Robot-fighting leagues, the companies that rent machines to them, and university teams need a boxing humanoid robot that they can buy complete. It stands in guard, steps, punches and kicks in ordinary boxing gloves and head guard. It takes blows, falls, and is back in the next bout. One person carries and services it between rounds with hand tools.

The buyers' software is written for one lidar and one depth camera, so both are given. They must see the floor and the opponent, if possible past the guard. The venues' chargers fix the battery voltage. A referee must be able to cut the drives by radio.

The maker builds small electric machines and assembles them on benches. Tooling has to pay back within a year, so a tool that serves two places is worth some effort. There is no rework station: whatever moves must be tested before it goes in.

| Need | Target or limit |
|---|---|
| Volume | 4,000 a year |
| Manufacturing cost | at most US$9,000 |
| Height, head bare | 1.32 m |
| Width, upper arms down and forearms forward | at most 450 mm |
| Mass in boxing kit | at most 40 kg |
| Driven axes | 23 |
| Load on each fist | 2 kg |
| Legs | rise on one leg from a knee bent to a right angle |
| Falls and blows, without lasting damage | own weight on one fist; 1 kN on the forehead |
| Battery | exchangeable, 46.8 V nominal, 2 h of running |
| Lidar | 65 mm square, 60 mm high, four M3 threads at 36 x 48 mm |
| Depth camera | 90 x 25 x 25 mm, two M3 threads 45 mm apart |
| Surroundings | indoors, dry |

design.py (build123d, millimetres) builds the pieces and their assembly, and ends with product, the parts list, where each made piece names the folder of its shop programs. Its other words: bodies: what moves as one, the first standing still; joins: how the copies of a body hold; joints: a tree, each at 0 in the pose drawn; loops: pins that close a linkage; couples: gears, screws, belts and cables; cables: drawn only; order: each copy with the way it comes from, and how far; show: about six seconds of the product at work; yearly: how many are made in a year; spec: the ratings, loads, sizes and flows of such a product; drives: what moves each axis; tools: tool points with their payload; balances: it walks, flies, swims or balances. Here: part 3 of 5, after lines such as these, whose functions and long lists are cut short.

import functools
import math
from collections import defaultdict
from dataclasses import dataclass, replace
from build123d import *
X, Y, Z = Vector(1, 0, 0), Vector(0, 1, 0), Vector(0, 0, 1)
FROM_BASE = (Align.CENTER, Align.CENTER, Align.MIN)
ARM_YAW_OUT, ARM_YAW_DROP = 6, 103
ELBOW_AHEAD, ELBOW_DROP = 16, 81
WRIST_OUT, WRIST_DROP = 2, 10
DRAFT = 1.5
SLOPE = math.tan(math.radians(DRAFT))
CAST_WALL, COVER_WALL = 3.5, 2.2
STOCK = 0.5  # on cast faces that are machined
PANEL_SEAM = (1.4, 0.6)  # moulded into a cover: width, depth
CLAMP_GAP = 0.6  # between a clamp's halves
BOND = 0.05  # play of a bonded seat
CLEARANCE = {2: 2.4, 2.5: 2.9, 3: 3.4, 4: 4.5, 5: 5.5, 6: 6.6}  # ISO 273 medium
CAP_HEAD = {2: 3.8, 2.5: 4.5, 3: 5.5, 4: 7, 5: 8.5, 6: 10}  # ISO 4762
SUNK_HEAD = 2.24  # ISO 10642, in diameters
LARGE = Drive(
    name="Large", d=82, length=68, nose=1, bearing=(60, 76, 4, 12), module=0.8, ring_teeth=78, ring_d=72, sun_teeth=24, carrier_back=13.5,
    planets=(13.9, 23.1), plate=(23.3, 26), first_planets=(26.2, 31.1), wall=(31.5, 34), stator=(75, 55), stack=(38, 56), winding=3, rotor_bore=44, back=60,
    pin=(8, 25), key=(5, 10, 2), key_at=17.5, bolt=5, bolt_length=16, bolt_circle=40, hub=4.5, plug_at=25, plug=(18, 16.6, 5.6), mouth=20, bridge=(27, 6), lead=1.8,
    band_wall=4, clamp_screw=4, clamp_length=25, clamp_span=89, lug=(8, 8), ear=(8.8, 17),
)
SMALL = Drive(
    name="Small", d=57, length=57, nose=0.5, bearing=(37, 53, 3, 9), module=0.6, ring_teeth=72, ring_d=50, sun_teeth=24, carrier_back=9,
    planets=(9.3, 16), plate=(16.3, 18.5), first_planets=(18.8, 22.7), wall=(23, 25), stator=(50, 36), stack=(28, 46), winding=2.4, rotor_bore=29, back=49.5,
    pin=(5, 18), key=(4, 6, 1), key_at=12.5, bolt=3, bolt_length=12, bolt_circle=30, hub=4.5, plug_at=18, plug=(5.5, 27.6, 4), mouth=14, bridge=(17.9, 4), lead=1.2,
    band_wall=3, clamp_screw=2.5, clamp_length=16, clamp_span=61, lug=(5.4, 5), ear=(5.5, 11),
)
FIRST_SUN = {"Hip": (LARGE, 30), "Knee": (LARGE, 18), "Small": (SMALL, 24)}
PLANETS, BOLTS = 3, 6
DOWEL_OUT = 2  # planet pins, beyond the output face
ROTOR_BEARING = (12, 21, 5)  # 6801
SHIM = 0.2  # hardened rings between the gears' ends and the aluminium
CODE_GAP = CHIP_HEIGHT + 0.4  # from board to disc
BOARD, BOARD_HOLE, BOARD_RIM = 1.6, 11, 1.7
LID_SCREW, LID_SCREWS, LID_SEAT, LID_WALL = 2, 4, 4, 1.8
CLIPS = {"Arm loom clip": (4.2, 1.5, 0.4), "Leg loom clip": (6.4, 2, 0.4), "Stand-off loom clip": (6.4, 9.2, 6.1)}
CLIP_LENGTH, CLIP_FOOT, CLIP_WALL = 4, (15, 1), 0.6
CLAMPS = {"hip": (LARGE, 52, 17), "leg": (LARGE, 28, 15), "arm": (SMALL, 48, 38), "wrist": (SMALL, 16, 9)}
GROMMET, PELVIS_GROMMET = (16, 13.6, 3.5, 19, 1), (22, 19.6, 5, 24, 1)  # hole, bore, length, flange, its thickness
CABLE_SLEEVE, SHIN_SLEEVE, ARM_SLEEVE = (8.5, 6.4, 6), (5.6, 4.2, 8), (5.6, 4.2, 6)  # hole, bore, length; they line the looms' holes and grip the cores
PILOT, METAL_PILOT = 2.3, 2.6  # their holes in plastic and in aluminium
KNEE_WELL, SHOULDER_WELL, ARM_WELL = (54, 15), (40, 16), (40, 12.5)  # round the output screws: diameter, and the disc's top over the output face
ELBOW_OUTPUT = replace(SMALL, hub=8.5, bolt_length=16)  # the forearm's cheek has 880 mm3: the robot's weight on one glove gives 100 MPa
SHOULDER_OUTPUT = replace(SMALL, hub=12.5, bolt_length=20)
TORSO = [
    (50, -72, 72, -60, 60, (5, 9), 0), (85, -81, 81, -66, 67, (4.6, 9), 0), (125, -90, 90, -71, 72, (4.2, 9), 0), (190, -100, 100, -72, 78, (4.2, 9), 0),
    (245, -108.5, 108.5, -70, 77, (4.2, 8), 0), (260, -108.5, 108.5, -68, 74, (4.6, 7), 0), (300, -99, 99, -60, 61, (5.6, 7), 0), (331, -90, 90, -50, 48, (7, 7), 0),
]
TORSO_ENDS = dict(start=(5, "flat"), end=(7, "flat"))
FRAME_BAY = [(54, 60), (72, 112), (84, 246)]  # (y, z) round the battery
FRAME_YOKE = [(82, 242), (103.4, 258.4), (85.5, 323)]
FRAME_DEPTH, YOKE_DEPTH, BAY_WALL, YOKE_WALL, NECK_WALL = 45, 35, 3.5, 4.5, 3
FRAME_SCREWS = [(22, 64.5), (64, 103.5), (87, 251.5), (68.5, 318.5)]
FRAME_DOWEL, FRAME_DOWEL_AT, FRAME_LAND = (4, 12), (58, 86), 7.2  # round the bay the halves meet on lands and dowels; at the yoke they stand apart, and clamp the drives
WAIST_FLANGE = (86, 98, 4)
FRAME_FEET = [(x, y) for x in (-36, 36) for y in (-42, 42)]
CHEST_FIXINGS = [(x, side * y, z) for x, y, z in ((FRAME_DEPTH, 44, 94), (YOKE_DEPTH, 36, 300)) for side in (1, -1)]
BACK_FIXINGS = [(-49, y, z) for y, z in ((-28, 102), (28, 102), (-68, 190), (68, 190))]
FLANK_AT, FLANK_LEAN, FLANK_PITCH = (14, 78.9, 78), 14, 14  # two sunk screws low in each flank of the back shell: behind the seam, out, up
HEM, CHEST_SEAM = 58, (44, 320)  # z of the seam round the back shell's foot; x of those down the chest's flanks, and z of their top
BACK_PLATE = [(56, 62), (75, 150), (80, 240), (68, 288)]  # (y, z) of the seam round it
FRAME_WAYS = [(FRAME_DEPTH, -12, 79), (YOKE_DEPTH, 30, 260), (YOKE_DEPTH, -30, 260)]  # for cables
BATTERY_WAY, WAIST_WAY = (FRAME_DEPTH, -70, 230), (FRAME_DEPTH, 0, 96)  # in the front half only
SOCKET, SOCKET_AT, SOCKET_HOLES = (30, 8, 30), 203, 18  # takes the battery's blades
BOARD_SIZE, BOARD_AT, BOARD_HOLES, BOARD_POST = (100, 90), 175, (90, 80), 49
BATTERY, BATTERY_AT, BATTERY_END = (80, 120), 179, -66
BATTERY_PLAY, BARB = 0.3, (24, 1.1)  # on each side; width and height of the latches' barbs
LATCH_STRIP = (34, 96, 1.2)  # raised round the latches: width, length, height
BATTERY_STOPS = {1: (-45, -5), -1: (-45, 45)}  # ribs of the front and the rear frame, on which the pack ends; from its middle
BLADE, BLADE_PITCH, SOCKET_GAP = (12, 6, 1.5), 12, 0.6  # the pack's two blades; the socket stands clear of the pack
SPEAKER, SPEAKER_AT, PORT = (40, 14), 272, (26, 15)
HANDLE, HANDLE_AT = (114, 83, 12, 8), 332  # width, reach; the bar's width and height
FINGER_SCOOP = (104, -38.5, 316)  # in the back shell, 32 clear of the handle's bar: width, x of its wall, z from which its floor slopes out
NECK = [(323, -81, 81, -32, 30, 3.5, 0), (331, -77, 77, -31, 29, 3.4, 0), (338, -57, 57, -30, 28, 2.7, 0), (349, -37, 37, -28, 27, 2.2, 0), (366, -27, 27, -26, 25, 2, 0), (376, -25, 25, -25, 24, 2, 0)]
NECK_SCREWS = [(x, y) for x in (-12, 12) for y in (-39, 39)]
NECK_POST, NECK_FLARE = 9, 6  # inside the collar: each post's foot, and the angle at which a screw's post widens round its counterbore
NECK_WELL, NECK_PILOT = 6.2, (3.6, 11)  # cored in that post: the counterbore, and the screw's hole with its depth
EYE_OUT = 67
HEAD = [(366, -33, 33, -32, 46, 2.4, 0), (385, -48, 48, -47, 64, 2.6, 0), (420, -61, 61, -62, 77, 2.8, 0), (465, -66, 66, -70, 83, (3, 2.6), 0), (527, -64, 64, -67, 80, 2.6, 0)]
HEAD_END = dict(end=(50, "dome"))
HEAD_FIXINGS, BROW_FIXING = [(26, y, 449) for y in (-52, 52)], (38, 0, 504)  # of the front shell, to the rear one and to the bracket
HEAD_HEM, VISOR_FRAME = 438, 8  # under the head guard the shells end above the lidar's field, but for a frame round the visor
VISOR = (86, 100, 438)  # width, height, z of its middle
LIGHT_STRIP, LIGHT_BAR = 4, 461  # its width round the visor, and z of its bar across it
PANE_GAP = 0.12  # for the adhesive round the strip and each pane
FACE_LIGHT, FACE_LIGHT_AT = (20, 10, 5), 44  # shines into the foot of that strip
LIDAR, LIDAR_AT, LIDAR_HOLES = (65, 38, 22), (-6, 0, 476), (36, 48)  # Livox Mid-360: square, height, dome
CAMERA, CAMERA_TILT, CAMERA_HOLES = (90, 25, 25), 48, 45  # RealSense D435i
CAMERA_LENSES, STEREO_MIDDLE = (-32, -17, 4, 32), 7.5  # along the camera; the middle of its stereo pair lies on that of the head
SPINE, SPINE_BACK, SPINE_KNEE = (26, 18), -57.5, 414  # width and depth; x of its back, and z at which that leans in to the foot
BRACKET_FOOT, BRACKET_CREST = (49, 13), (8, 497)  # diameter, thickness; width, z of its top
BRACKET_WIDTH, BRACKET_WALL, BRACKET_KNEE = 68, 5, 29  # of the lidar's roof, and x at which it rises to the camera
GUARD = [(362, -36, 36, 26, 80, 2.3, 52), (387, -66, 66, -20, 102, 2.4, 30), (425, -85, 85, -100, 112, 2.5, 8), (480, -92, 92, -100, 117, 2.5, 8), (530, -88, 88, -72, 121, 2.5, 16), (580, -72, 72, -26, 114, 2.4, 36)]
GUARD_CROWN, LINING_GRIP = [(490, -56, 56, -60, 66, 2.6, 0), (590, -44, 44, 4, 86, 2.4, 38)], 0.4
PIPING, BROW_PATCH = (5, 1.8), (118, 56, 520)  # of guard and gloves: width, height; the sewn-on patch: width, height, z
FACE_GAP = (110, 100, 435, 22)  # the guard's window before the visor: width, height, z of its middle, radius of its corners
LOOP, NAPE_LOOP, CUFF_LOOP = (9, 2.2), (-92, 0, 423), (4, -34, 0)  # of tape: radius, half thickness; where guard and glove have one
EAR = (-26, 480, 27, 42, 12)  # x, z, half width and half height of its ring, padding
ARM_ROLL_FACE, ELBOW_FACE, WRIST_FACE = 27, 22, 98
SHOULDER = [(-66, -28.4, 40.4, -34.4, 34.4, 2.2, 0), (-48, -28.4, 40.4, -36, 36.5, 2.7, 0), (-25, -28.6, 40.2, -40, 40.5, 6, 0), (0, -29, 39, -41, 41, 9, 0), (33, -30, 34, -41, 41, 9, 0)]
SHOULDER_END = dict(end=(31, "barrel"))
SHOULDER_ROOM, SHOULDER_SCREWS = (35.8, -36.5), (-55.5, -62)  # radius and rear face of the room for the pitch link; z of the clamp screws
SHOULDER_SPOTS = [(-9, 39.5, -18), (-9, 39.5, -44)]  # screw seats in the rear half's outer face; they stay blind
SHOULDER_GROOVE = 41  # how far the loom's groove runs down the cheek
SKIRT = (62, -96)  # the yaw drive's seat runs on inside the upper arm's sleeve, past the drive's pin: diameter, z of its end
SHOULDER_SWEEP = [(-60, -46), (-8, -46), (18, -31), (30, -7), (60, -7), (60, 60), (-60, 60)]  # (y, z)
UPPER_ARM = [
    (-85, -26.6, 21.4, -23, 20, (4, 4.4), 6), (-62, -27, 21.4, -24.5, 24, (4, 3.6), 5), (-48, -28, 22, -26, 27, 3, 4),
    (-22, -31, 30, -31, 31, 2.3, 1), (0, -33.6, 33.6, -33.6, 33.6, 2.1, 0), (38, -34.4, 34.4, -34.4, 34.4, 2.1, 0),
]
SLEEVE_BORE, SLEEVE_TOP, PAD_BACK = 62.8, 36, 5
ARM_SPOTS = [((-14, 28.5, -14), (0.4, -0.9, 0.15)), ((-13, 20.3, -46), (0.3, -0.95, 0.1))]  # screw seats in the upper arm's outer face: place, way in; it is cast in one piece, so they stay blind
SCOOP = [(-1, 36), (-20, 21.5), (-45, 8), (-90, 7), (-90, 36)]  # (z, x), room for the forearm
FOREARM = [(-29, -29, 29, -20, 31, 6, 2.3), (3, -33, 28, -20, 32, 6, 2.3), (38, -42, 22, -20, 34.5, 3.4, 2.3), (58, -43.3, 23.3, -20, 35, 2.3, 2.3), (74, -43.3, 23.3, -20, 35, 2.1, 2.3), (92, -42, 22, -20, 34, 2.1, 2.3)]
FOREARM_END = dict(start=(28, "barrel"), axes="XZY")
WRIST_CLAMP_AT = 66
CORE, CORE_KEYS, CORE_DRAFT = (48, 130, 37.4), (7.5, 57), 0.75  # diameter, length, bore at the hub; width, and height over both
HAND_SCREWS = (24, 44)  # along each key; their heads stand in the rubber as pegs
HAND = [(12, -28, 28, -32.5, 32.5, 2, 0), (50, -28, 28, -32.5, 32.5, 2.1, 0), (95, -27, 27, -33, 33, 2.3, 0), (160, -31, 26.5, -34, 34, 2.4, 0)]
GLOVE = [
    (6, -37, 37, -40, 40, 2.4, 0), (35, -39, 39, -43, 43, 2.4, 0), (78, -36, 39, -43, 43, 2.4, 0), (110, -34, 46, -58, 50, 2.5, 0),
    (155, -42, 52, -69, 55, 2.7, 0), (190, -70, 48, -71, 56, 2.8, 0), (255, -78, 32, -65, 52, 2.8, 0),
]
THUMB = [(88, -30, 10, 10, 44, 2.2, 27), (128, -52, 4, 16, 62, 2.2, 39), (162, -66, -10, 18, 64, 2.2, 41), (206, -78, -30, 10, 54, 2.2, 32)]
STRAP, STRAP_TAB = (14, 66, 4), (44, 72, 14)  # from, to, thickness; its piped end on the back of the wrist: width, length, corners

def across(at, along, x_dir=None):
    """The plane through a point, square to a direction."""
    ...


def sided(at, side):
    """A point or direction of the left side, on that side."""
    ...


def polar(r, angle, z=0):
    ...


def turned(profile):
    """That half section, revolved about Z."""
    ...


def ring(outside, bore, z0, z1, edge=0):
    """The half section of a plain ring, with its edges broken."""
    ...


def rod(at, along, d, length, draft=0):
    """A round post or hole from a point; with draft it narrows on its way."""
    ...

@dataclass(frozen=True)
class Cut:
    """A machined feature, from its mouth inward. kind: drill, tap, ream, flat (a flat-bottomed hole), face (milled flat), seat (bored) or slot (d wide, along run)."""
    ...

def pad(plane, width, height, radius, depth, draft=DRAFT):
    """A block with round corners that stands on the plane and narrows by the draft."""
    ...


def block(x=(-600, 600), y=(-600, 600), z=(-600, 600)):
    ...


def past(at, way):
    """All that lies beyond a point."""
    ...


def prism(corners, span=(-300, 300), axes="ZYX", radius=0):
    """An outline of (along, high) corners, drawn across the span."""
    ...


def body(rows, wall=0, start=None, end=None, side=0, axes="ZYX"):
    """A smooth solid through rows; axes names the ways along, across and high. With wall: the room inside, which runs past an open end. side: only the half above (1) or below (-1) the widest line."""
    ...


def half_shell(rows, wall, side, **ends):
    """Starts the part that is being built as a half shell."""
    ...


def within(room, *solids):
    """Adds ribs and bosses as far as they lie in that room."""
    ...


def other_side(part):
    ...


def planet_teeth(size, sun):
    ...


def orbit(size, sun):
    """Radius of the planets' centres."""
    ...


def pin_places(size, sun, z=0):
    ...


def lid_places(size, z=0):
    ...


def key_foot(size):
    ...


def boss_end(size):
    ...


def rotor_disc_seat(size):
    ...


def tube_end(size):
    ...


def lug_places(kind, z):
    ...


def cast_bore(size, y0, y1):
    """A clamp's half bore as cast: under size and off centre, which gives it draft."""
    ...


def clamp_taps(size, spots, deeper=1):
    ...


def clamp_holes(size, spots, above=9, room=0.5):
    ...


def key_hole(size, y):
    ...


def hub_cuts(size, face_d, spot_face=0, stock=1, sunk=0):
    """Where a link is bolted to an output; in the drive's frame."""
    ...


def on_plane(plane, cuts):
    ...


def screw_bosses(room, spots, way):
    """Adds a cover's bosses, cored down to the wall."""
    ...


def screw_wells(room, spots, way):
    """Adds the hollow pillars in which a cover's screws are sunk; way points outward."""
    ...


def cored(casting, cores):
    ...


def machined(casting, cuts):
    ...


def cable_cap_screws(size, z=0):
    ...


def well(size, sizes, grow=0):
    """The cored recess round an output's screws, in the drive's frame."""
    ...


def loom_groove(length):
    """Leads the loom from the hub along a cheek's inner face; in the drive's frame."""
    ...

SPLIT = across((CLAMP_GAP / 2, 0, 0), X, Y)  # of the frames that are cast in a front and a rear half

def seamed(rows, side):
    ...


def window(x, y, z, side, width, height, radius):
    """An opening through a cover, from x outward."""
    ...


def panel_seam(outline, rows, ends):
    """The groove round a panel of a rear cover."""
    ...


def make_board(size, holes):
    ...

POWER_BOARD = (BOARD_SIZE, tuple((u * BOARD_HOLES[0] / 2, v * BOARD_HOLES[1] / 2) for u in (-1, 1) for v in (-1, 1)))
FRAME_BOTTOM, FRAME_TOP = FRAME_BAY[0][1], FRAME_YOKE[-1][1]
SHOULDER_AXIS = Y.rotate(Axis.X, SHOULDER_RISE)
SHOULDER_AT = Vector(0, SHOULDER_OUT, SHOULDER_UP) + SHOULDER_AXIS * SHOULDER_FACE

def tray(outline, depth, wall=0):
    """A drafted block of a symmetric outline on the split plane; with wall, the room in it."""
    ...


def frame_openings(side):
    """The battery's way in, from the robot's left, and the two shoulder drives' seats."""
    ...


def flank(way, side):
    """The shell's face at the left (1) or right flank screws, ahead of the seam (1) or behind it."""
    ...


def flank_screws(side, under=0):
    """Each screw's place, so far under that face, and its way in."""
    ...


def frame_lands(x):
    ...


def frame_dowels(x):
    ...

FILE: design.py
@functools.cache
def cast_torso_frame(side):
    """The front half (1), or the rear half (-1), which is drawn facing forward too."""
    with BuildPart() as frame:
        add([tray(FRAME_BAY, FRAME_DEPTH), tray(FRAME_YOKE, YOKE_DEPTH)])
        for way in (1, -1) * (side < 0):
            seat = flank(way, 1).offset(-COVER_WALL - 0.1)
            add(pad(across((CLAMP_GAP / 2, way * 68, FLANK_AT[2] + 1.5), X, Y), 26, 9, 1.5, 2 * FLANK_AT[0]).cut(past(seat.origin, seat.z_dir)))
        add([tray(FRAME_BAY, FRAME_DEPTH, BAY_WALL), tray(FRAME_YOKE, YOKE_DEPTH, YOKE_WALL).cut(past((0, 0, 246), (SLOPE, 0, -1)))], mode=Mode.SUBTRACT)
        for way in (1, -1):
            axis = sided(SHOULDER_AXIS, way)
            add([pad(across(sided(SHOULDER_AT, way) - axis * at + SPLIT.origin + Z * up, X, axis), 6, length, 1, YOKE_DEPTH - 3, -1) for at, up, length in ((SMALL.key_at + 1.4, 0, 63), (44, 1.6, 79))])
        add([pad(across((CLAMP_GAP / 2, way * y, z), X, Y), 7.6, 7.6, 2.5, (FRAME_DEPTH if z < 200 else YOKE_DEPTH) - 2, -0.6) for y, z in (*FRAME_SCREWS, FRAME_DOWEL_AT) for way in (1, -1)])
        add([rod(at, -X, FRAME_LAND, CLAMP_GAP / 2 + STOCK) for at in frame_lands(CLAMP_GAP / 2)])
        add([pad(across((x - 5, y, FRAME_BOTTOM + 5), X, Y), 8.6, 9, 2, FRAME_DEPTH - x + 3, -1) for x, y in FRAME_FEET if x > 0])
        add([pad(across((x - 5, y, FRAME_TOP - 4.5), X, Y), 8, 8, 2, YOKE_DEPTH - x + 3, -1) for x, y in NECK_SCREWS if x > 0])
        add([pad(across((BATTERY[0] / 2 + BATTERY_PLAY, 0, BATTERY_AT + z), X, Y), 120, 4, 1, 3, -2) for z in (-25, 25)])  # the battery slides between these
        add([pad(across((26, 0, BATTERY_AT + way * (BATTERY[1] / 2 + 2.2 + play)), X, Y), 116, 4, 1, 17, -1) for way, play in ((1, 2 * BATTERY_PLAY), (-1, 0))])
        stops = [pad(across((8, side * (BATTERY_END - 10), BATTERY_AT + z), X, Y), 19.2, 3, 1, FRAME_DEPTH - 10, -0.7) for z in BATTERY_STOPS[side]]
        within(tray(FRAME_BAY, FRAME_DEPTH, BAY_WALL - 1), *stops)
        add([rod((BOARD_POST, y, BOARD_AT + z), -X, 7, 5, -3) for y, z in POWER_BOARD[1]])
        if side < 0:
            add([rod((-x, y, z), -X, 7, 4, -3) for x, y, z in BACK_FIXINGS])
        add(frame_openings(side), mode=Mode.SUBTRACT)
    return frame.part


def socket_screws(x):
    return [Vector(x, BATTERY_END - SOCKET_GAP - SOCKET[1] / 2, SOCKET_AT + way * SOCKET_HOLES / 2) for way in (1, -1)]


def torso_frame_cuts(side):
    cuts = [Cut("face", Vector(22, 0, FRAME_BOTTOM - 2), Z, 130, 2), Cut("face", Vector(18, 0, FRAME_TOP + 2), -Z, 190, 2)]
    cuts += [Cut("tap", Vector(x, y, FRAME_BOTTOM), Z, 5, 10, through=True) for x, y in FRAME_FEET if x > 0]
    cuts += [Cut("tap", Vector(x, y, FRAME_TOP), -Z, 4, 9, through=True) for x, y in NECK_SCREWS if x > 0]
    cuts += [Cut("flat", Z * FRAME_BOTTOM, Z, 16, 4), Cut("flat", Z * FRAME_TOP, -Z, 16, 6)]  # cable ways
    for way in (1, -1):
        at, axis = sided(SHOULDER_AT, way), sided(SHOULDER_AXIS, way)
        cuts += [Cut("seat", at - axis * 7, -axis, SMALL.d, 43), Cut("flat", at - axis * SMALL.key_at + X * (SMALL.d / 2 - 1), X, SMALL.key[0] + 0.1, 3.8)]
    for y, z in ((way * y, z) for y, z in FRAME_SCREWS for way in (1, -1)):
        depth, face = (FRAME_DEPTH, 0) if z < 200 else (YOKE_DEPTH, CLAMP_GAP / 2)
        cuts.append(Cut("tap", Vector(face, y, z), X, 4, 11.5) if side > 0 else Cut("drill", Vector(depth, y, z), -X, CLEARANCE[4], depth, through=True))
    cuts += [Cut("flat", at, X, 10, 1) for at in frame_lands(-1)]
    cuts += [Cut("ream", at, X, FRAME_DOWEL[0] - side * 0.02, (FRAME_DOWEL[1] - CLAMP_GAP) / 2 + (side < 0), FRAME_DOWEL[0] + 0.6) for at in frame_dowels(CLAMP_GAP / 2)]
    cuts += [Cut("tap", Vector(BOARD_POST, y, BOARD_AT + z), -X, 3, 8, through=True) for y, z in POWER_BOARD[1]]
    cuts += [Cut("drill", Vector(at), -X, 3.2 if side > 0 else 8, 5.5, through=True) for at in CHEST_FIXINGS]  # in the rear half, for the driver
    cuts += [Cut("drill", sided(at, side), -X, GROMMET[0], 5, through=True) for at in FRAME_WAYS + [BATTERY_WAY] * (side > 0)]
    if side > 0:
        cuts.append(Cut("drill", Vector(WAIST_WAY), -X, CABLE_SLEEVE[0], 5, through=True))
        return cuts + [Cut("drill", at, -X, CLEARANCE[3], 4, through=True) for at in socket_screws(FRAME_DEPTH)]
    cuts += [Cut("tap", at, way, 3, 7) for at, way in flank_screws(1, COVER_WALL)]
    return cuts + [Cut("drill", Vector(-x, y, z), -X, METAL_PILOT, 8, through=True) for x, y, z in BACK_FIXINGS]


@functools.cache
def make_torso_frame(side):
    return machined(cast_torso_frame(side), torso_frame_cuts(side))


def finger_scoop(grow=0):
    width, x, z = FINGER_SCOOP
    scoop = pad(across((x + grow, 0, z), -X, Y), width + 2 * grow, 100, 2, 50, -4)
    return scoop.cut(past(Vector(x, 0, z) + (X - Z).normalized() * grow, X - Z))


def chest_seam(rows):
    """A step down each flank, whose floor runs out along the mould's pull."""
    x, top = CHEST_SEAM
    floor = body(rows, PANEL_SEAM[1], side=1, **TORSO_ENDS).intersect(Face.make_rect(800, 800, Plane.YZ.offset(x))).faces()[0]
    return block((x, x + 8), z=(HEM, top)).cut(Solid.extrude(floor.moved(Pos(-X)), X * 10))


@functools.cache
def make_torso_shell(side):
    """The chest (1) or the back (-1)."""
    rows, behind = seamed(TORSO, side), X * -side
    openings = [rod(sided(SHOULDER_AT - SHOULDER_AXIS * 12, way) + behind * 0.4, sided(SHOULDER_AXIS, way), SMALL.d + 2.4, 30) for way in (1, -1)]
    openings.append(pad(across(behind + Z * 49, X * side, Y), WAIST_FLANGE[1] + 2, 12, 1, WAIST_FLANGE[0] / 2 + 1, 1))
    openings.append(pad(across(behind + (0, 100, BATTERY_AT), X * side, Y), 60, BATTERY[1] + 2.4, 1, BATTERY[0] / 2 + 2, 1))
    collar = [(z, -82, 82, -33, 31, (3.5, 5), -side) for z in (FRAME_TOP - 1, FRAME_TOP + 20)]
    with BuildPart() as shell:
        half_shell(rows, COVER_WALL, side, **TORSO_ENDS)
        add([*openings, body(collar, side=side)], mode=Mode.SUBTRACT)
        room = body(rows, COVER_WALL / 2, side=side, **TORSO_ENDS)
        if side > 0:
            screw_bosses(room, CHEST_FIXINGS, X)
            with BuildSketch(Plane.YZ.offset(60)):  # the speaker's port
                Polygon((-PORT[0] / 2, SPEAKER_AT + PORT[1] / 2), (0, SPEAKER_AT - PORT[1] / 2), (PORT[0] / 2, SPEAKER_AT + PORT[1] / 2), align=None)
                fillet(vertices(), 0.8)
            extrude(amount=20, taper=-1, mode=Mode.SUBTRACT)
            add(chest_seam(rows), mode=Mode.SUBTRACT)
        else:
            within(room, finger_scoop(COVER_WALL))
            add([finger_scoop(), panel_seam(BACK_PLATE, rows, TORSO_ENDS)], mode=Mode.SUBTRACT)
            screw_wells(room, BACK_FIXINGS, -X)
            add([window(-56, 0, z, -1, 64, 2.6, 1.2) for z in (69, 76, 83, 266, 273, 280)], mode=Mode.SUBTRACT)  # the computer's air
            width, depth = PANEL_SEAM
            add(block(z=(HEM - width / 2, HEM + width / 2)).cut(body(rows, depth, side=side, **TORSO_ENDS)), mode=Mode.SUBTRACT)
    return shell.part


def back_shell_cuts():
    return [Cut("drill", at, way, CLEARANCE[3], COVER_WALL + 1, round(3 * SUNK_HEAD + 0.4, 2), True) for at, way in flank_screws(-1, -0.2)]


@functools.cache
def make_back_shell():
    return machined(make_torso_shell(-1), back_shell_cuts())

@functools.cache
def make_battery():
    """Its face is flush with the torso's side, with two finger latches and the button. A barb on each latch catches behind the frame's wall."""
    (across_, high), face = BATTERY, across((0, 96.5, BATTERY_AT), (0, 1, -0.152), X)
    with BuildPart() as pack:
        add(pad(across((0, BATTERY_END, BATTERY_AT), Y, X), across_, high, 3, 200, 0))
        add(past(face.origin, face.z_dir), mode=Mode.SUBTRACT)
        add(pad(face, *LATCH_STRIP[:2], 4, LATCH_STRIP[2], 20))
        add([pad(across((0, 88 + 0.152 * z, BATTERY_AT + z), Y, X), 26, 24, 3, 20, 0) for z in (-27, 27)], mode=Mode.SUBTRACT)
        add([rod((x, 95.5, BATTERY_AT), Y, d, 5) for x, d in ((-24, 10), (-7.5, 2.5), (-2.5, 2.5), (2.5, 2.5), (7.5, 2.5))], mode=Mode.SUBTRACT)
        for way in (1, -1):
            barb = prism([(-8, 0), (0, 0), (0, way * BARB[1])], (-BARB[0] / 2, BARB[0] / 2), "YZX")
            add(Pos(way * across_ / 2, 74.4, BATTERY_AT) * Rot(-5, 0, 0) * barb)
            with Locations((FRAME_DEPTH - BAY_WALL - SOCKET[2] / 2, BATTERY_END - BLADE[1] / 2, SOCKET_AT + way * BLADE_PITCH / 2)):
                Box(*BLADE)
    return pack.part


@functools.cache
def make_battery_socket():
    """It stands on the frame's wall, with Z into the bay."""
    with BuildPart() as socket:
        add(make_box(*SOCKET))
        add([rod((way * SOCKET_HOLES / 2, 0, 0), Z, 3, 6) for way in (1, -1)], mode=Mode.SUBTRACT)
        with Locations(*((way * BLADE_PITCH / 2, (SOCKET[1] - BLADE[1]) / 2, SOCKET[2] / 2) for way in (1, -1))):
            Box(BLADE[2], BLADE[1], BLADE[0] + 1, mode=Mode.SUBTRACT)  # its sprung contacts
    return socket.part


@functools.cache
def make_box(length, width, height):
    """A small bought module in its case."""
    with BuildPart() as case:
        Box(length, width, height, align=FROM_BASE)
        fillet(case.edges().filter_by(Axis.Z), min(2, width / 4))
    return case.part


@functools.cache
def make_speaker():
    d, height = SPEAKER
    return turned([(0, 0), (d - 16, 0), (d - 16, 5), (d, height - 2), (d, height), (d - 4, height), (10, height - 5), (0, height - 3)])


@functools.cache
def make_computer():
    with BuildPart() as computer:
        add(make_board(*POWER_BOARD))
        add(block((-32, 32), (-28, 28), (BOARD, 16)))  # heat sink
        add([block((x - 1.2, x + 1.2), (-30, 30), (6, 20)) for x in (-28, -24, -20, 20, 24, 28)], mode=Mode.SUBTRACT)
        add(turned(ring(32, 14, 8, 20)), mode=Mode.SUBTRACT)  # its fan
        add([block((x - 7, x + 7), (33, 44), (BOARD, 9)) for x in (-27, -9, 9, 27)])  # sockets
    return computer.part


# ---------------------------------------------------------------- Neck and head

NECK_TOP = NECK[-1][0]
HEAD_SCREWS = [(x, y) for x in (-11, 11) for y in (-11, 11)]
EYE_SEAT = FRAME_TOP + 12


def neck_room(wall):
    return body(NECK, wall).cut(block(z=(NECK_TOP - 2 * wall, 600)))


def neck_wells(grow=0):
    """Cored from above for the screws' heads, which keeps the posts' walls even."""
    return [rod((x, y, EYE_SEAT + STOCK - grow), Z, NECK_WELL + 2 * grow, 20, -DRAFT) for x, y in NECK_SCREWS]


@functools.cache
def cast_neck():
    """Collar, neck and carrying handle."""
    width, reach, thick, high = HANDLE
    posts = [rod((x, y, FRAME_TOP - 2), Z, NECK_POST, 40, -flare) for flare, spots in ((NECK_FLARE, NECK_SCREWS), (1, [(0, EYE_OUT), (0, -EYE_OUT)])) for x, y in spots]
    loop = pad(across((-reach / 2 - 9, 0, HANDLE_AT), Z, X), reach - 18, width, 16, high, 3).cut(pad(across((-reach / 2 + thick, 0, HANDLE_AT), Z, X), reach, width - 2 * thick, 8, thick, -3))
    with BuildPart() as neck:
        add(body(NECK))
        within(block(z=(FRAME_TOP, 600)), *(pad(across((-26, way * (width - thick) / 2, FRAME_TOP - 1), (-0.06, 0, 1), Y), thick + 2, 10.4, 1, HANDLE_AT - FRAME_TOP + 3) for way in (1, -1)))
        add([loop, *(rod((0, way * EYE_OUT, EYE_SEAT + STOCK), -Z, 11, 6, -5) for way in (1, -1))])
        add([neck_room(NECK_WALL).cut(*posts), *neck_wells()], mode=Mode.SUBTRACT)
        add([rod((x, y, FRAME_TOP), Z, *NECK_PILOT, DRAFT) for x, y in NECK_SCREWS], mode=Mode.SUBTRACT)
    return neck.part


def neck_cuts():
    cuts = [cut for x, y in NECK_SCREWS for cut in (Cut("flat", Vector(x, y, FRAME_TOP + 30), -Z, 7.6, 18), Cut("drill", Vector(x, y, EYE_SEAT), -Z, CLEARANCE[4], 12, through=True))]
    cuts = [replace(cut, at=cut.at - Z * cut.depth, along=Z) if cut.kind == "drill" else cut for cut in cuts]
    cuts += [cut for y in (-EYE_OUT, EYE_OUT) for cut in (Cut("flat", Vector(0, y, EYE_SEAT + 5), -Z, 12, 5), Cut("tap", Vector(0, y, FRAME_TOP), Z, 5, 12, through=True))]
    return [*cuts, Cut("drill", Z * NECK_TOP, -Z, GROMMET[0], 7, through=True), *(Cut("tap", Vector(x, y, NECK_TOP), -Z, 4, 7, through=True) for x, y in HEAD_SCREWS)]


@functools.cache
def make_neck():
    return machined(cast_neck(), neck_cuts())


@functools.cache
def make_lifting_eye():
    with BuildPart() as eye:
        add(turned([(0, -10), (5, -10, 0.6), (5, 0), (11, 0), (11, 2), (6, 4), (0, 4)]))
        with Locations((0, 0, 10)):
            Torus(7.3, 2.3, rotation=(90, 0, 0))
    return eye.part


CAMERA_WAY = X.rotate(Axis.Y, CAMERA_TILT)  # where it looks
NOSE_WAY = X.rotate(Axis.Y, CAMERA_TILT - 90)
CAMERA_BACK = across(Vector(BRACKET_KNEE, -STEREO_MIDDLE, LIDAR_AT[2]) + NOSE_WAY * (CAMERA[1] / 2 + 0.5), CAMERA_WAY, Y)
HEAD_MOUNTS = [(SPINE_BACK, 0, z) for z in (450, 476)]
FOOT_TOP = NECK_TOP + BRACKET_FOOT[1]


def roof_outline():
    """(z, x) of the lidar's roof and the camera's nose."""
    roof, wall = LIDAR_AT[2], BRACKET_WALL
    tip = Vector(BRACKET_KNEE, 0, roof) + NOSE_WAY * 20
    lip, knee, back = tip - CAMERA_WAY * wall, BRACKET_KNEE - wall * math.tan(math.radians(45 - CAMERA_TILT / 2)), SPINE_BACK + SPINE[1] / 2
    return [(roof, back), (roof + wall, back), (roof + wall, knee), (lip.Z, lip.X), (tip.Z, tip.X), (roof, BRACKET_KNEE)]


def spine_outline():
    """(z, x); it rises behind the lidar, where it hides the least of its field."""
    front, heel, top = SPINE_BACK + SPINE[1], -BRACKET_FOOT[0] / 2, BRACKET_CREST[1]
    return [(NECK_TOP, heel + 8), (NECK_TOP, heel - 4), (SPINE_KNEE, SPINE_BACK), (top - 14, SPINE_BACK), (top, SPINE_BACK + 10), (top, front), (SPINE_KNEE + 6, front), (FOOT_TOP, heel + 8)]


@functools.cache
def cast_head_bracket():
    (d, thick), (crest, top), (x, _, z) = BRACKET_FOOT, BRACKET_CREST, BROW_FIXING
    middle, back = LIDAR_AT[2] + BRACKET_WALL / 2, SPINE_BACK + SPINE[1]
    with BuildPart() as bracket:
        with BuildSketch(Plane.ZX):
            Polygon(*spine_outline(), align=None)
            fillet(vertices().filter_by_position(Axis.X, SPINE_KNEE - 1, SPINE_KNEE + 7), 20)
        extrude(amount=SPINE[0] / 2, both=True)
        with BuildSketch(Plane.ZX):
            Polygon(*roof_outline(), align=None)
        extrude(amount=BRACKET_WIDTH / 2, both=True)
        with BuildSketch(Plane.ZX):
            Polygon((middle, back), (top, back), (top, x), (middle + 7, x), (middle, x - 8), align=None)
        extrude(amount=crest / 2, both=True)
        add(block((x - BRACKET_WALL, x), (-9, 9), (middle + 7, z + 5)))  # the horn, on which the brow bears
        add(rod(Z * NECK_TOP, Z, d, thick))
        add(block((0, FACE_LIGHT_AT + FACE_LIGHT[1] / 2), (-FACE_LIGHT[0] / 2, FACE_LIGHT[0] / 2), (FOOT_TOP - BRACKET_WALL, FOOT_TOP)))
    return bracket.part


def lidar_screws(z):
    return [Vector(LIDAR_AT[0] + u * LIDAR_HOLES[0] / 2, v * LIDAR_HOLES[1] / 2, z) for u in (-1, 1) for v in (-1, 1)]


def camera_screws():
    return [CAMERA_BACK.from_local_coords((way * CAMERA_HOLES / 2, 0, -BRACKET_WALL)) for way in (1, -1)]


def head_bracket_cuts():
    top = LIDAR_AT[2] + BRACKET_WALL
    holes = [(at, -Z, CLEARANCE[3]) for at in lidar_screws(top)] + [(at, CAMERA_WAY, CLEARANCE[3]) for at in camera_screws()] + [((x, y, top), -Z, 8) for x, y in HEAD_SCREWS]
    cuts = [Cut("drill", Vector(at), along, d, BRACKET_WALL + 0.5, through=True) for at, along, d in [*holes, (BROW_FIXING, -X, 3.2)]]
    cuts += [Cut("drill", Vector(x, y, NECK_TOP), Z, d, BRACKET_FOOT[1] + 0.5, through=True) for x, y, d in [(0, 0, GROMMET[0]), *((x, y, CLEARANCE[4]) for x, y in HEAD_SCREWS)]]
    return cuts + [Cut("drill", Vector(at), X, METAL_PILOT, 9) for at in HEAD_MOUNTS]


@functools.cache
def make_head_bracket():
    return machined(cast_head_bracket(), head_bracket_cuts())


@functools.cache
def make_lidar():
    side, height, dome = LIDAR
    with BuildPart() as lidar:
        with BuildSketch():
            RectangleRounded(side, side, 7)
        extrude(amount=-height)
        with Locations((0, 0, -height)):
            Sphere(dome)
        with GridLocations(*LIDAR_HOLES, 2, 2):
            Hole(1.5, 6)
    return lidar.part


@functools.cache
def make_camera():
    length, height, depth = CAMERA
    with BuildPart() as camera:
        with BuildSketch():
            SlotOverall(length, height)
        extrude(amount=depth)
        add([rod((way * CAMERA_HOLES / 2, 0, 0), Z, 3, 4) for way in (1, -1)], mode=Mode.SUBTRACT)
        add([rod((x, 0, depth), -Z, 8, 0.6) for x in CAMERA_LENSES], mode=Mode.SUBTRACT)
    return camera.part


def grown(rows, by):
    return [(s, u0 - by, u1 + by, v0 - by, v1 + by, *rest) for s, u0, u1, v0, v1, *rest in rows]


def squeezed(rows):
    """The inside of a foam lining, a little smaller than what it grips."""
    return grown(rows, -LINING_GRIP)


def visor_prism(less, draft=-1):
    width, height, z = VISOR
    return pad(across((15, 0, z), X, Y), width - 2 * less, height - 2 * less, width / 2 - 6 - less, 75, draft)


@functools.cache
def head_skin(side):
    with BuildPart() as skin:
        half_shell(seamed(HEAD, side), COVER_WALL, side, **HEAD_END)
        add(past((0, 0, HEAD[0][0] + 0.5), (side * SLOPE, 0, -1)), mode=Mode.SUBTRACT)
    return skin.part


@functools.cache
def make_head_shell(side):
    room, below = body(HEAD, COVER_WALL / 2, **HEAD_END), past(Z * HEAD_HEM, (side * SLOPE, 0, -1))
    with BuildPart() as shell:
        add(head_skin(side))
        if side > 0:
            screw_bosses(room, [*HEAD_FIXINGS, BROW_FIXING], X)
            add([visor_prism(0), below.cut(visor_prism(-VISOR_FRAME, 1))], mode=Mode.SUBTRACT)
        else:
            add(below, mode=Mode.SUBTRACT)
            screw_wells(room, [*HEAD_FIXINGS, *HEAD_MOUNTS], -X)
    return shell.part


def pane(way, less):
    """The room inside the light strip, above its bar (1) or below it (-1)."""
    return visor_prism(LIGHT_STRIP + less).cut(past(Z * (LIGHT_BAR + way * (LIGHT_STRIP / 2 + less)), Z * -way))


@functools.cache
def make_visor(way):
    with BuildPart() as visor:
        add(head_skin(1))
        add(pane(way, PANE_GAP), mode=Mode.INTERSECT)
    return visor.part


@functools.cache
def make_light_strip():
    with BuildPart() as strip:
        add(head_skin(1))
        add(visor_prism(PANE_GAP).cut(pane(1, 0), pane(-1, 0)), mode=Mode.INTERSECT)
    return strip.part


@functools.cache
def make_head_guard():
    """Padded band with cheek pieces, ear rings, piped edges, a brow patch, a chin strap and two straps over the open crown."""
    x, z, wide, high, padding = EAR
    lining = body(squeezed([(350, *HEAD[0][1:]), *HEAD]), **HEAD_END)  # it sits on the brow and round the crown
    nape, brim, chin = across((-20, 0, 402), (-0.35, 0, -1), Y), GUARD[-1][0] - 19, GUARD[0][0] + 3
    trims = [block(z=(brim - PIPING[0], brim)), block(z=(chin, chin + 12)), window(70, 0, BROW_PATCH[2], 1, *BROW_PATCH[:2], 4), (nape.location * block(z=(-PIPING[0], 1))).cut(block(x=(8, 900)))]
    with BuildPart() as guard:
        add(body(GUARD, end=(18, "flat")))
        within(body(grown(GUARD, PIPING[1]), end=(18, "flat")), *trims)
        add(body(GUARD_CROWN), mode=Mode.SUBTRACT)
        add([lining, past(nape.origin, nape.z_dir).cut(block(x=(10, 600)))], mode=Mode.SUBTRACT)
        for way in (1, -1):
            ear = across((x, way * 85, z), (-0.22, way, 0), Z)
            rims = [(-12, 1), (4, 1), (9, 0.8), (12, 0.3)]
            add(Solid.make_loft([Wire([Edge.make_ellipse(high + part * padding, wide + part * padding, ear.offset(out))]) for out, part in rims], ruled=True))
            add(Solid.make_loft([Wire([Edge.make_ellipse(high - part * padding, wide - part * padding, ear.offset(out))]) for out, part in [(-30, 1), *rims[1:3], (13, 0.1)]], ruled=True), mode=Mode.SUBTRACT)
            add(pad(ear.offset(7), 16, 2 * wide + 22, 3, 7))
        with BuildSketch(Plane.YZ.offset(56)):
            with Locations((0, FACE_GAP[2])):
                RectangleRounded(*FACE_GAP[:2], FACE_GAP[3])
        extrude(amount=100, mode=Mode.SUBTRACT)
        add(pad(across((72, 0, FACE_GAP[2]), X, Y), FACE_GAP[0] - 4, FACE_GAP[1] - 36, 14, 50, -18), mode=Mode.SUBTRACT)  # the cheeks roll away from the gap
        with Locations(NAPE_LOOP):
            Torus(*LOOP, rotation=(90, 0, 0))
        top = GUARD[-1][0]
        add([block((-12, 100), (-10, 10), (top - 4, top + 1)), block((30, 50), (-58, 58), (top - 3, top + 2))])
    return guard.part


# ---------------------------------------------------------------- Shoulder roll link

SHOULDER_HUB = across((ARM_ROLL_FACE, 0, 0), -X, Z)
ARM_YAW_BACK = SMALL.length - ARM_YAW_DROP  # z of the yaw drive's rear cover


def arm_yaw_cradle(half):
    return across((0, ARM_YAW_OUT, 0), X * half, Y * half)


def arm_yaw_screws():
    return [Vector(way * SMALL.clamp_span / 2, z) for way in (1, -1) for z in SHOULDER_SCREWS]


def shoulder_rooms(half):
    """For the roll drive, for the pitch link's sweep, for the cable, and for the yaw drive."""
    radius, rear = SHOULDER_ROOM
    depth, plane = ARM_ROLL_FACE - STOCK + 1, across((-half, 0, 0), X * half, Y * half)
    with BuildPart() as swept:
        with BuildSketch(plane):
            Polygon(*[(half * y, z) for y, z in SHOULDER_SWEEP][::half], align=None)
        extrude(amount=depth, taper=1)
    pocket = pad(across((-half / 2, ARM_YAW_OUT + 2, -34), X * half, Y), 56, 22, 3, depth - 1.5 if half > 0 else 45).intersect(body(SHOULDER, 4.5, side=half))
    bore = (arm_yaw_cradle(half).location * cast_bore(SMALL, SKIRT[1] - 5, -20)).cut(past((0, 0, -40), (half * SLOPE, 0, 1)))
    if half > 0:
        more = [SHOULDER_HUB.location * room for room in (well(SHOULDER_OUTPUT, SHOULDER_WELL), loom_groove(SHOULDER_GROOVE))]
    else:
        depth, more = 1 - rear, [pad(across((1, 0, 20), -X, Y), 100, 52, 2, 1 - rear, 1)]
    return [rod((-half, 0, 0), X * half, 2 * radius + 1, depth, 0.8), swept.part, *pocket.solids(), bore, *more]


@functools.cache
def cast_shoulder(half):
    rows = [(*row[:6], half * CLAMP_GAP / 2) for row in SHOULDER]
    with BuildPart() as shoulder:
        add(body(rows, side=half, **SHOULDER_END))
        add(past((0, 0, SHOULDER[0][0] + 0.2), (half * 0.015, 0, -1)), mode=Mode.SUBTRACT)
        skirt = rod((-0.33 * half, ARM_YAW_OUT, SKIRT[1] - 1), Z, SKIRT[0], SHOULDER[0][0] - SKIRT[1] + 4)
        add(skirt.cut(past(X * (half * CLAMP_GAP / 2), X * -half), past(Z * SKIRT[1], (half * SLOPE, 0, -1))))
        for room in shoulder_rooms(half):
            add(room, mode=Mode.SUBTRACT)
    return shoulder.part


def shoulder_cuts(half):
    cuts = [Cut("seat", Vector(0, ARM_YAW_OUT, SKIRT[1]), Z, SMALL.d, ARM_YAW_BACK - SKIRT[1] + 1)]
    if half < 0:
        cuts += [Cut("drill", Vector(at) + Y, -Y, 4, 1.6) for at in SHOULDER_SPOTS]
        return cuts + on_plane(arm_yaw_cradle(-1), clamp_holes(SMALL, arm_yaw_screws(), 18, 1.3))
    clamp = [*clamp_taps(SMALL, arm_yaw_screws()), key_hole(SMALL, SMALL.key_at - ARM_YAW_DROP)]
    return [*cuts, *on_plane(arm_yaw_cradle(1), clamp), *on_plane(SHOULDER_HUB, hub_cuts(SHOULDER_OUTPUT, 66))]


@functools.cache
def make_shoulder(half, side):
    return machined(cast_shoulder(half), shoulder_cuts(half)) if side > 0 else other_side(make_shoulder(half, 1))


# ---------------------------------------------------------------- Upper arm

UPPER_ARM_HUB = across((0, 0, 0), Z, Y)
ELBOW = Vector(ELBOW_AHEAD, 0, -ELBOW_DROP)
ELBOW_BAND = 0.7 + CLAMPS["arm"][1] / 2  # middle of the clamp, from the output face
ELBOW_CRADLE = across(ELBOW + Y * (ELBOW_FACE - ELBOW_BAND), Z, X)
ELBOW_CABLE = (Vector(6, -30.3, -42), Vector(-3, 6, 1).normalized())  # from under the elbow's cable cap into the pocket


def arm_pocket(grow=0):
    """Cored from the front, behind the pad."""
    with BuildPart() as pocket:
        with BuildSketch(Plane.YZ.offset(-30)):
            Polygon((-21, -44), (15, -44), (26, -6.5), (-26, -6.5), align=None)
            fillet(vertices(), 2.5)
            offset(amount=grow + 0.2)
        extrude(amount=80, taper=-0.7)
        add(rod((2, 0, 0), -Z, 60 + 2 * grow, 60, 7).fuse(block(x=(0, 60))), mode=Mode.INTERSECT)
    return pocket.part


def upper_arm_end_cores():
    """The sleeve round the yaw drive; the elbow drive's seat, with the way to the screws."""
    sleeve = block((-40, 40), (-40, 40), (SLEEVE_TOP, 600)).fuse(rod(Z * STOCK, Z, SLEEVE_BORE, 70, -0.7))
    with BuildPart() as way:
        with BuildSketch(Plane.XY.offset(-ELBOW_DROP - 1)):
            Polygon((-20, -11), (-9, -21.5), (2.5, -21.5), (2.5, 18), (-9, 18), (-20, 6), align=None)
            fillet(vertices(), 3)
        extrude(amount=46, taper=1)
    return [sleeve, block(z=(-600, CLAMP_GAP / 2 - ELBOW_DROP)).fuse(ELBOW_CRADLE.location * cast_bore(SMALL, -90, 90), way.part)]


@functools.cache
def upper_arm_skin():
    with BuildPart() as skin:
        add(body(UPPER_ARM))
        add(prism(SCOOP), mode=Mode.SUBTRACT)
    return skin.part


@functools.cache
def upper_arm_body():
    width = CLAMPS["arm"][1]
    band = rod(ELBOW - Y * 40, Y, SMALL.d + 2 * SMALL.band_wall, 80).fuse(prism([(-ELBOW_DROP, 1), (31.9 - ELBOW_DROP, 1), (31.4 - ELBOW_DROP, ELBOW_AHEAD + 3), (-ELBOW_DROP, ELBOW_AHEAD + 3)], (-40, 40)))
    lugs = [ELBOW_CRADLE.location * pad(across(at - X * 6, X, Y), SMALL.lug[0] + 1, 17, 2, 8.8) for at in lug_places("arm", 0) if at.X > 0]
    with BuildPart() as arm:
        add(upper_arm_skin())
        within(pad(across((4, ELBOW_CRADLE.origin.Y, -ELBOW_DROP), X, Y), width - 1, 90, 2, 60, 1), band, *lugs)
        add([arm_pocket(), past((-30, 0, -ELBOW_DROP - 2), (SLOPE, 0, -1))], mode=Mode.SUBTRACT)
    return arm.part


@functools.cache
def cast_upper_arm():
    return cored(upper_arm_body(), upper_arm_end_cores())


def upper_arm_cuts():
    clamp = [Cut("seat", Y * 26, -Y, SMALL.d, 54, through=True), *clamp_taps(SMALL, lug_places("arm", 0)), replace(key_hole(SMALL, ELBOW_BAND - SMALL.key_at), depth=5)]
    spots = [Cut("drill", Vector(at) - Vector(way), Vector(way).normalized(), 4.5, 1.8) for at, way in ARM_SPOTS]
    return [*on_plane(UPPER_ARM_HUB, hub_cuts(SMALL, SLEEVE_BORE - 1, 54)), *on_plane(ELBOW_CRADLE, clamp), *spots, Cut("drill", *ELBOW_CABLE, ARM_SLEEVE[0], 12, through=True)]


@functools.cache
def make_upper_arm(side):
    return machined(cast_upper_arm(), upper_arm_cuts()) if side > 0 else other_side(make_upper_arm(1))


@functools.cache
def make_arm_pad(side):
    """Closes the pocket, and takes the forearm when the elbow folds."""
    if side < 0:
        return other_side(make_arm_pad(1))
    with BuildPart() as cushion:
        add(upper_arm_skin())
        add(arm_pocket(-0.05), mode=Mode.INTERSECT)
        add(past((PAD_BACK, 0, -44), (-1, 0, 0.2)), mode=Mode.SUBTRACT)
    return cushion.part


# ---------------------------------------------------------------- Forearm and hand

FOREARM_HUB = across((0, ELBOW_FACE, 0), -Y, -X)
WRIST = Vector(WRIST_FACE, WRIST_OUT, -WRIST_DROP)
WRIST_CRADLE = across((WRIST_CLAMP_AT, WRIST_OUT, -WRIST_DROP), Y, Z)
FOREARM_STEP = WRIST_FACE - SMALL.length  # x at which the cheek becomes a half pipe


def forearm_rooms():
    elbow = pad(across((FOREARM_STEP - 50, 0, 0), Y, X), 100, 120, 2, ELBOW_FACE - STOCK)
    groove = FOREARM_HUB.location * loom_groove(FOREARM_STEP + 4)
    bore = (WRIST_CRADLE.location * cast_bore(SMALL, -40, 40)).cut(past((FOREARM_STEP - 1, 0, 0), (-1, SLOPE, 0)))
    return [elbow, groove, bore]


@functools.cache
def cast_forearm():
    with BuildPart() as forearm:
        add(body(FOREARM, side=1, **FOREARM_END))
        add(past((FOREARM[-1][0] - 1, 0, 0), (1, SLOPE, 0)), mode=Mode.SUBTRACT)
        for room in (*forearm_rooms(), FOREARM_HUB.location * well(ELBOW_OUTPUT, ARM_WELL)):
            add(room, mode=Mode.SUBTRACT)
    return forearm.part


def forearm_cuts():
    ahead = WRIST_FACE - WRIST_CLAMP_AT
    clamp = [Cut("seat", Y * (ahead - 6), -Y, SMALL.d, SMALL.length - 5), *clamp_taps(SMALL, lug_places("wrist", 0)), key_hole(SMALL, ahead - SMALL.key_at)]
    return [*on_plane(FOREARM_HUB, hub_cuts(ELBOW_OUTPUT, 78)), *on_plane(WRIST_CRADLE, clamp)]


@functools.cache
def make_forearm(side):
    return machined(cast_forearm(), forearm_cuts()) if side > 0 else other_side(make_forearm(1))


WRIST_HUB = across((0, 0, 0), -X, Z)


def core_outside(grow=0):
    (d, length, _), foot = CORE, X * -STOCK
    keys = pad(across(foot, X, Y), *(size + 2 * grow for size in CORE_KEYS), 1 + grow, length + STOCK, CORE_DRAFT)
    return rod(foot, X, d + 2 * grow, length + STOCK, CORE_DRAFT).fuse(keys)


@functools.cache
def cast_wrist_core():
    _, length, bore = CORE
    with BuildPart() as core:
        add(core_outside())
        add(rod(X * SMALL.hub, X, bore, length, -CORE_DRAFT), mode=Mode.SUBTRACT)
    return core.part


def hand_screws():
    """Each screw's seat on a key, and its way out."""
    lean = math.tan(math.radians(CORE_DRAFT))
    return [(Vector(x, 0, way * (CORE_KEYS[1] / 2 - (x + STOCK) * lean)), Vector(lean, 0, way).normalized()) for way in (1, -1) for x in HAND_SCREWS]


def wrist_core_cuts():
    return [*on_plane(WRIST_HUB, hub_cuts(SMALL, 62)), *(Cut("tap", at, -out, 4, (CORE_KEYS[1] - CORE[2]) / 2, through=True) for at, out in hand_screws())]


@functools.cache
def make_wrist_core():
    return machined(cast_wrist_core(), wrist_core_cuts())


@functools.cache
def make_hand(side):
    """A closed fist without its fingers"""
    if side < 0:
        return other_side(make_hand(1))
    with BuildPart() as hand:
        add(body(HAND, end=(22, "dome"), axes="XYZ"))
        add(core_outside(BOND), mode=Mode.SUBTRACT)
        add([rod(at - out, Z * out.Z, CAP_HEAD[4] + 0.1, 8, -1) for at, out in hand_screws()], mode=Mode.SUBTRACT)
    return hand.part


@functools.cache
def make_glove(side):
    """The palm faces -Y, and the thumb lies on +Z."""
    if side < 0:
        return other_side(make_glove(1))
    start, end, thick = STRAP
    strap = grown([(x, *GLOVE[1][1:]) for x in (start, end)], thick)
    tab, field = (pad(across(((start + end) / 2, 0, 0), Y, X), STRAP_TAB[0] - 2 * less, STRAP_TAB[1] - 2 * less, STRAP_TAB[2] - less, 60, 0) for less in (0, PIPING[0] - 1))
    lining = squeezed([(0, *HAND[0][1:]), *HAND])
    with BuildPart() as glove:
        add(body(GLOVE, end=(58, "dome"), axes="XYZ"))
        add(body(THUMB, start=(24, "dome"), end=(24, "dome"), axes="XYZ"))
        add(body(strap, start=(3, "flat"), end=(3, "flat"), axes="XYZ"))
        within(body(grown(strap, PIPING[1]), axes="XYZ"), tab.cut(field))
        within(body(grown(GLOVE[:3], PIPING[1]), axes="XYZ"), *(block(x=(x, x + PIPING[0] - 1)) for x in (GLOVE[0][0] + 1, end + 3)))
        with Locations(CUFF_LOOP):
            Torus(*LOOP, rotation=(90, 0, 0))
        add(body(lining, end=(22, "dome"), axes="XYZ"), mode=Mode.SUBTRACT)
    return glove.part


# ---------------------------------------------------------------- Layout

places = defaultdict(list)  # where each piece's copies stand
bodies = {"pelvis": []}
fasteners = {}
joins, joints, couples, loops, drives, cables = [], [], [], [], [], []


def point(frame, at):
    return (frame * Pos(at)).position


def direction(frame, way):
    return point(frame, Vector(way).normalized()) - frame.position


def join(kind, copy, *others):
    joins.extend([copy, other, kind] for other in others)


def hinge(name, on, moves, frame, axis=Z, **more):
    joints.append({"name": name, "type": "hinge", "on": on, "moves": moves, "at": list(frame.position), "axis": list(direction(frame, axis)), **more})


class Group:
    """Pieces that are put together in this order; places and ways are given in the group's frame."""

    def __init__(self, name, frame, body):
        self.name, self.frame, self.body, self.steps = name, frame, body, []

    def on(self, body, at=Location()):
        """The same order goes on, on that link."""
        self.frame, self.body = frames[body] * at, body

    def copy(self, piece, at=Location(), body=None):
        places[piece].append(self.frame * at)
        name = f"{piece}-{len(places[piece])}"
        bodies.setdefault(body or self.body, []).append(name)
        return name

    def step(self, copies, way=None, travel=120, before=None):
        """before: the way that they come from, until they turn in for the last move."""
        step = {"put": copies}
        if before is not None:
            step["path"] = [list(direction(self.frame, way) * travel), list(direction(self.frame, before) * 120)]
        elif way is not None:
            step.update({"from": list(direction(self.frame, way)), "travel": travel})
        self.steps.append(step)
        return copies

    def put(self, piece, way=None, at=Location(), body=None, travel=120, before=None):
        return self.step([self.copy(piece, at, body)], way, travel, before)[0]

    def take(self, group, way, travel=120, before=None):
        self.steps.append({"group": group.name, "steps": group.steps})
        self.step(["@" + group.name], way, travel, before)

    def screws(self, standard, d, length, heads, way, body=None, sunk=0, before=None):
        """Screws whose heads bear at these points, driven from that way. Machine screws have a patch of thread locker"""
        piece = f"{SCREW_NAMES[standard]} {'' if standard == 'TAPPING' else 'M'}{d}x{length}"
        fasteners[piece] = {"bought": f"{standard} {piece.split()[-1]}", "finish": "blackened steel"}
        return self.step([self.copy(piece, across(at, way).location, body) for at in heads], way, sunk + length + 8, before)

    def dowels(self, d, length, feet, way, body=None):
        piece = f"Dowel {d}x{length}"
        fasteners[piece] = {"bought": f"hardened dowel pin {d} m6 x {length}, steel, ISO 8734", "material": "bearing steel", "finish": "ground steel"}
        return self.step([self.copy(piece, across(at, way).location, body) for at in feet], way, length + 8)


SCREW_NAMES = {"ISO4762": "Cap screw", "ISO10642": "Countersunk screw", "TAPPING": "Tapping screw"}


def planet_stage(unit, name, piece, bearing, span, sun, carrier, turn):
    """The three planets of a carrier that stands at that turn, each with its bearing. Gives them, and the turn of the sun that meshes with them."""
    size, teeth, planets = unit.size, planet_teeth(unit.size, sun), []
    for k in range(PLANETS):
        angle, body = turn + k * 360 / PLANETS, f"{name} {k + 1}"
        planet = Group(body, unit.frame * Pos(polar(orbit(size, sun), angle)) * Rot(0, 0, angle * (1 - size.ring_teeth / teeth)), body)
        middle = Pos(0, 0, sum(span) / 2)
        hinge(body, carrier, body, planet.frame * middle)
        planet.gear = planet.put(piece)
        needles = planet.put(bearing, Z, middle, travel=12)
        if bearing == "Needle bearing":
            join("press", planet.gear, needles)
        planets.append(planet)
    return planets, turn * (1 + size.ring_teeth / sun) + (teeth + 1) % 2 * 180 / sun


def fit_motor(unit, gearing, turn=0):
    """Shaft, stator and rotor. The hub is pressed on while the gear end is open, with an anvil under the shaft."""
    size, kind = unit.size, unit.size.name
    shaft = unit.put(f"{gearing} rotor shaft", -Z, Rot(0, 0, turn), unit.rotor, 70)
    unit.put("Rotor spacer", Z, Pos(0, 0, boss_end(size)), unit.rotor, 30)
    stator, unit.windings = unit.step([unit.copy(f"{kind} {part}", Rot(0, 0, unit.plug)) for part in ("stator", "windings")], Z, 30)
    join("glue", stator, unit.housing)
    spool = Group(unit.rotor, unit.frame, unit.rotor)
    hub = spool.put(f"{kind} rotor hub")
    rotor = spool.put(f"{kind} rotor", Z, travel=25)
    join("glue", rotor, hub)
    unit.take(spool, Z, 35)
    join("press", shaft, hub)
    unit.motor = [stator, rotor]
    return shaft


def own_gears(unit, output, joint, gearing, turn, sense):
    """Motor and both stages of a large drive. The planets are set on their carrier's pins, and go in with it, packed with gear grease."""
    (size, first_sun), middle_body = FIRST_SUN[gearing], f"{joint} first carrier"
    hinge(middle_body, unit.body, middle_body, unit.frame * Pos(0, 0, size.plate[0]))
    planets, middle_turn = planet_stage(unit, f"{joint} planet", "Output planet", "Needle bearing", size.planets, size.sun_teeth, unit.moving, turn)
    first_planets, rotor_turn = planet_stage(unit, f"{joint} first planet", f"{gearing} first planet", "Needle cage", size.first_planets, first_sun, middle_body, middle_turn)
    shaft = fit_motor(unit, gearing, rotor_turn)
    unit.put("Wall shim", -Z, Pos(0, 0, size.wall[0] - SHIM), travel=40)
    ring_gear = unit.put("Ring gear", -Z, travel=40)
    middle = Group(middle_body, unit.frame * Rot(0, 0, middle_turn), middle_body)
    plate = middle.put(f"{gearing} first carrier")
    sun = middle.put("Output sun", -Z, travel=15)
    races = [middle.copy("Planet race", Pos(at)) for at in pin_places(size, first_sun, size.plate[1])]
    middle.step(races, Z, 10)
    join("glue", plate, sun, *races)
    for planet in first_planets:
        middle.take(planet, Z, 10)
    unit.take(middle, -Z, 40)
    output.put("Sun shim", Z, Pos(0, 0, size.carrier_back), travel=60)
    output.step([output.copy("Planet shim", Pos(at)) for at in pin_places(size, size.sun_teeth, size.carrier_back)], Z, 15)
    for planet in planets:
        output.take(planet, Z, 60)
    for stage, teeth, carrier, way, sun_body, sun_copy in ((planets, size.sun_teeth, joint, sense, middle_body, sun), (first_planets, first_sun, middle_body, 1, unit.rotor, shaft)):
        couples.extend({"follows": planet.body, "drive": carrier, "ratio": -way * size.ring_teeth / planet_teeth(size, teeth), "between": [planet.gear, ring_gear]} for planet in stage)
        couples.append({"follows": sun_body, "drive": carrier, "ratio": way * (1 + size.ring_teeth / teeth), "between": [sun_copy, stage[0].gear]})
    return shaft, ring_gear


def bought_gears(unit, output, joint, gearing, turn, sense):
    """Motor and gear set of a small drive."""
    size, first_sun = FIRST_SUN[gearing]
    shaft = fit_motor(unit, gearing)
    parts = [unit.copy("Gear set ring"), output.copy("Gear set planets"), unit.copy("Gear set pinion", body=unit.rotor)]
    ring_gear, planets, pinion = unit.step(parts, -Z, 30)
    join("press", pinion, shaft)
    ratio = (1 + size.ring_teeth / size.sun_teeth) * (1 + size.ring_teeth / first_sun)
    couples.append({"follows": unit.rotor, "drive": joint, "ratio": sense * ratio, "between": [pinion, planets], "unit": True})
    return shaft, ring_gear


def plug_place(size, lane, z=0):
    """One of a drive's two plugs, so high over the rear cover."""
    return Vector(size.plug_at, lane * size.plug[1] / 4, size.length + z)

def fit_clip(unit, clip, lane):
    """The loom that goes on is plugged in on that lane, clipped to the rear cover and led through the shaft while the drive lies on the bench."""
    size, unit.lane, unit.loom_at = unit.size, lane, CLIPS[clip][1]
    aim = unit.plug + math.degrees(math.atan2(plug_place(size, lane).Y, size.plug_at))
    join("glue", unit.cover, unit.put(clip, Z, Rot(0, 0, aim) * Pos((size.mouth + CLIP_LENGTH + 1) / 2, 0, size.length), travel=10))


def drive_unit(joint, gearing, frame, fixed, turn, sense, plug, nose):
    """One drive, built aside. Its output stands at turn, its plugs at plug and its cable cap, if it has one, at nose degrees; sense is 1 if the joint's axis points to the drive's back."""
    size = FIRST_SUN[gearing][0]
    kind, unit = size.name, Group(f"{joint} drive", frame, fixed)
    unit.size, unit.moving, unit.rotor, unit.nose, unit.plug, unit.board = size, joint, f"{joint} rotor", nose, plug, frame * Rot(0, 0, plug)
    hinge(unit.rotor, fixed, unit.rotor, frame * Pos(0, 0, boss_end(size) - ROTOR_BEARING[2]))

    housing = unit.housing = unit.put(f"{kind} drive housing")
    inner_rings = []
    for k in (2, 1):
        at = Pos(0, 0, boss_end(size) - k * ROTOR_BEARING[2])
        outer, inner = unit.step([unit.copy("Rotor bearing outer ring", at), unit.copy("Rotor bearing inner ring", at, unit.rotor)], Z, 40)
        join("glue", outer, housing)
        inner_rings.append(inner)

    output = Group(f"{joint} output", frame * Rot(0, 0, turn), joint)
    carrier = output.put(f"{kind} output carrier")
    join("press", carrier, *output.dowels(*size.pin, pin_places(size, size.sun_teeth, -DOWEL_OUT), Z))
    tube = output.put(f"{kind} cable tube", Z, travel=20)
    join("press", tube, carrier)
    join("glue", tube, output.put(f"{kind} tube liner", -Z, travel=70))
    outer, inner = output.step([unit.copy(f"{kind} output bearing outer ring"), output.copy(f"{kind} output bearing inner ring")], -Z, 20)
    join("glue", inner, carrier)  # and pinched between the carrier's collar and the link that is bolted on
    join("glue", outer, housing)

    shaft, ring_gear = (own_gears if size is LARGE else bought_gears)(unit, output, joint, gearing, turn, sense)
    join("press", shaft, *inner_rings)
    join("glue", ring_gear, housing)
    join("press", housing, *unit.dowels(*size.key[:2], [(key_foot(size), 0, size.key_at)], X))
    unit.take(output, -Z, 70)
    unit.put(f"{kind} clamp ring", -Z, travel=12)  # with thread locker

    join("glue", shaft, unit.put("Code disc", Z, Pos(0, 0, rotor_disc_seat(size)), unit.rotor, 15))
    driver = Group(f"{joint} driver", unit.board, fixed)
    board = driver.put(f"{kind} driver board", at=Pos(0, 0, size.back))
    join("solder", board, driver.put(f"{kind} drive plug", Z, travel=10), unit.windings)
    unit.take(driver, Z, 12)
    guide = unit.put("Cable guide", Z, Pos(0, 0, tube_end(size)), joint, 15)
    join("glue", guide, tube, unit.put("Code disc", Z, Pos(0, 0, size.back + BOARD + CODE_GAP), joint, 15))
    lid = Group(f"{joint} lid", unit.board, fixed)
    unit.cover = lid.put(f"{kind} rear cover")
    join("glue", unit.cover, lid.put(f"{kind} heat pad", -Z, travel=10))
    unit.take(lid, Z, 20)
    shared = [] if nose is None else [at.rotate(Axis.Z, nose) for at in cable_cap_screws(size, size.back + LID_SEAT)]
    unit.screws("ISO4762", LID_SCREW, 8, [at for at in lid_places(size, size.back + LID_SEAT) if all((at - other).length > 1 for other in shared)], Z)
    return unit


# ---------------------------------------------------------------- Skeleton

SIDES = {1: "left", -1: "right"}
ROD_HANDS = {"Upper": "right-hand", "Lower": "left-hand"}
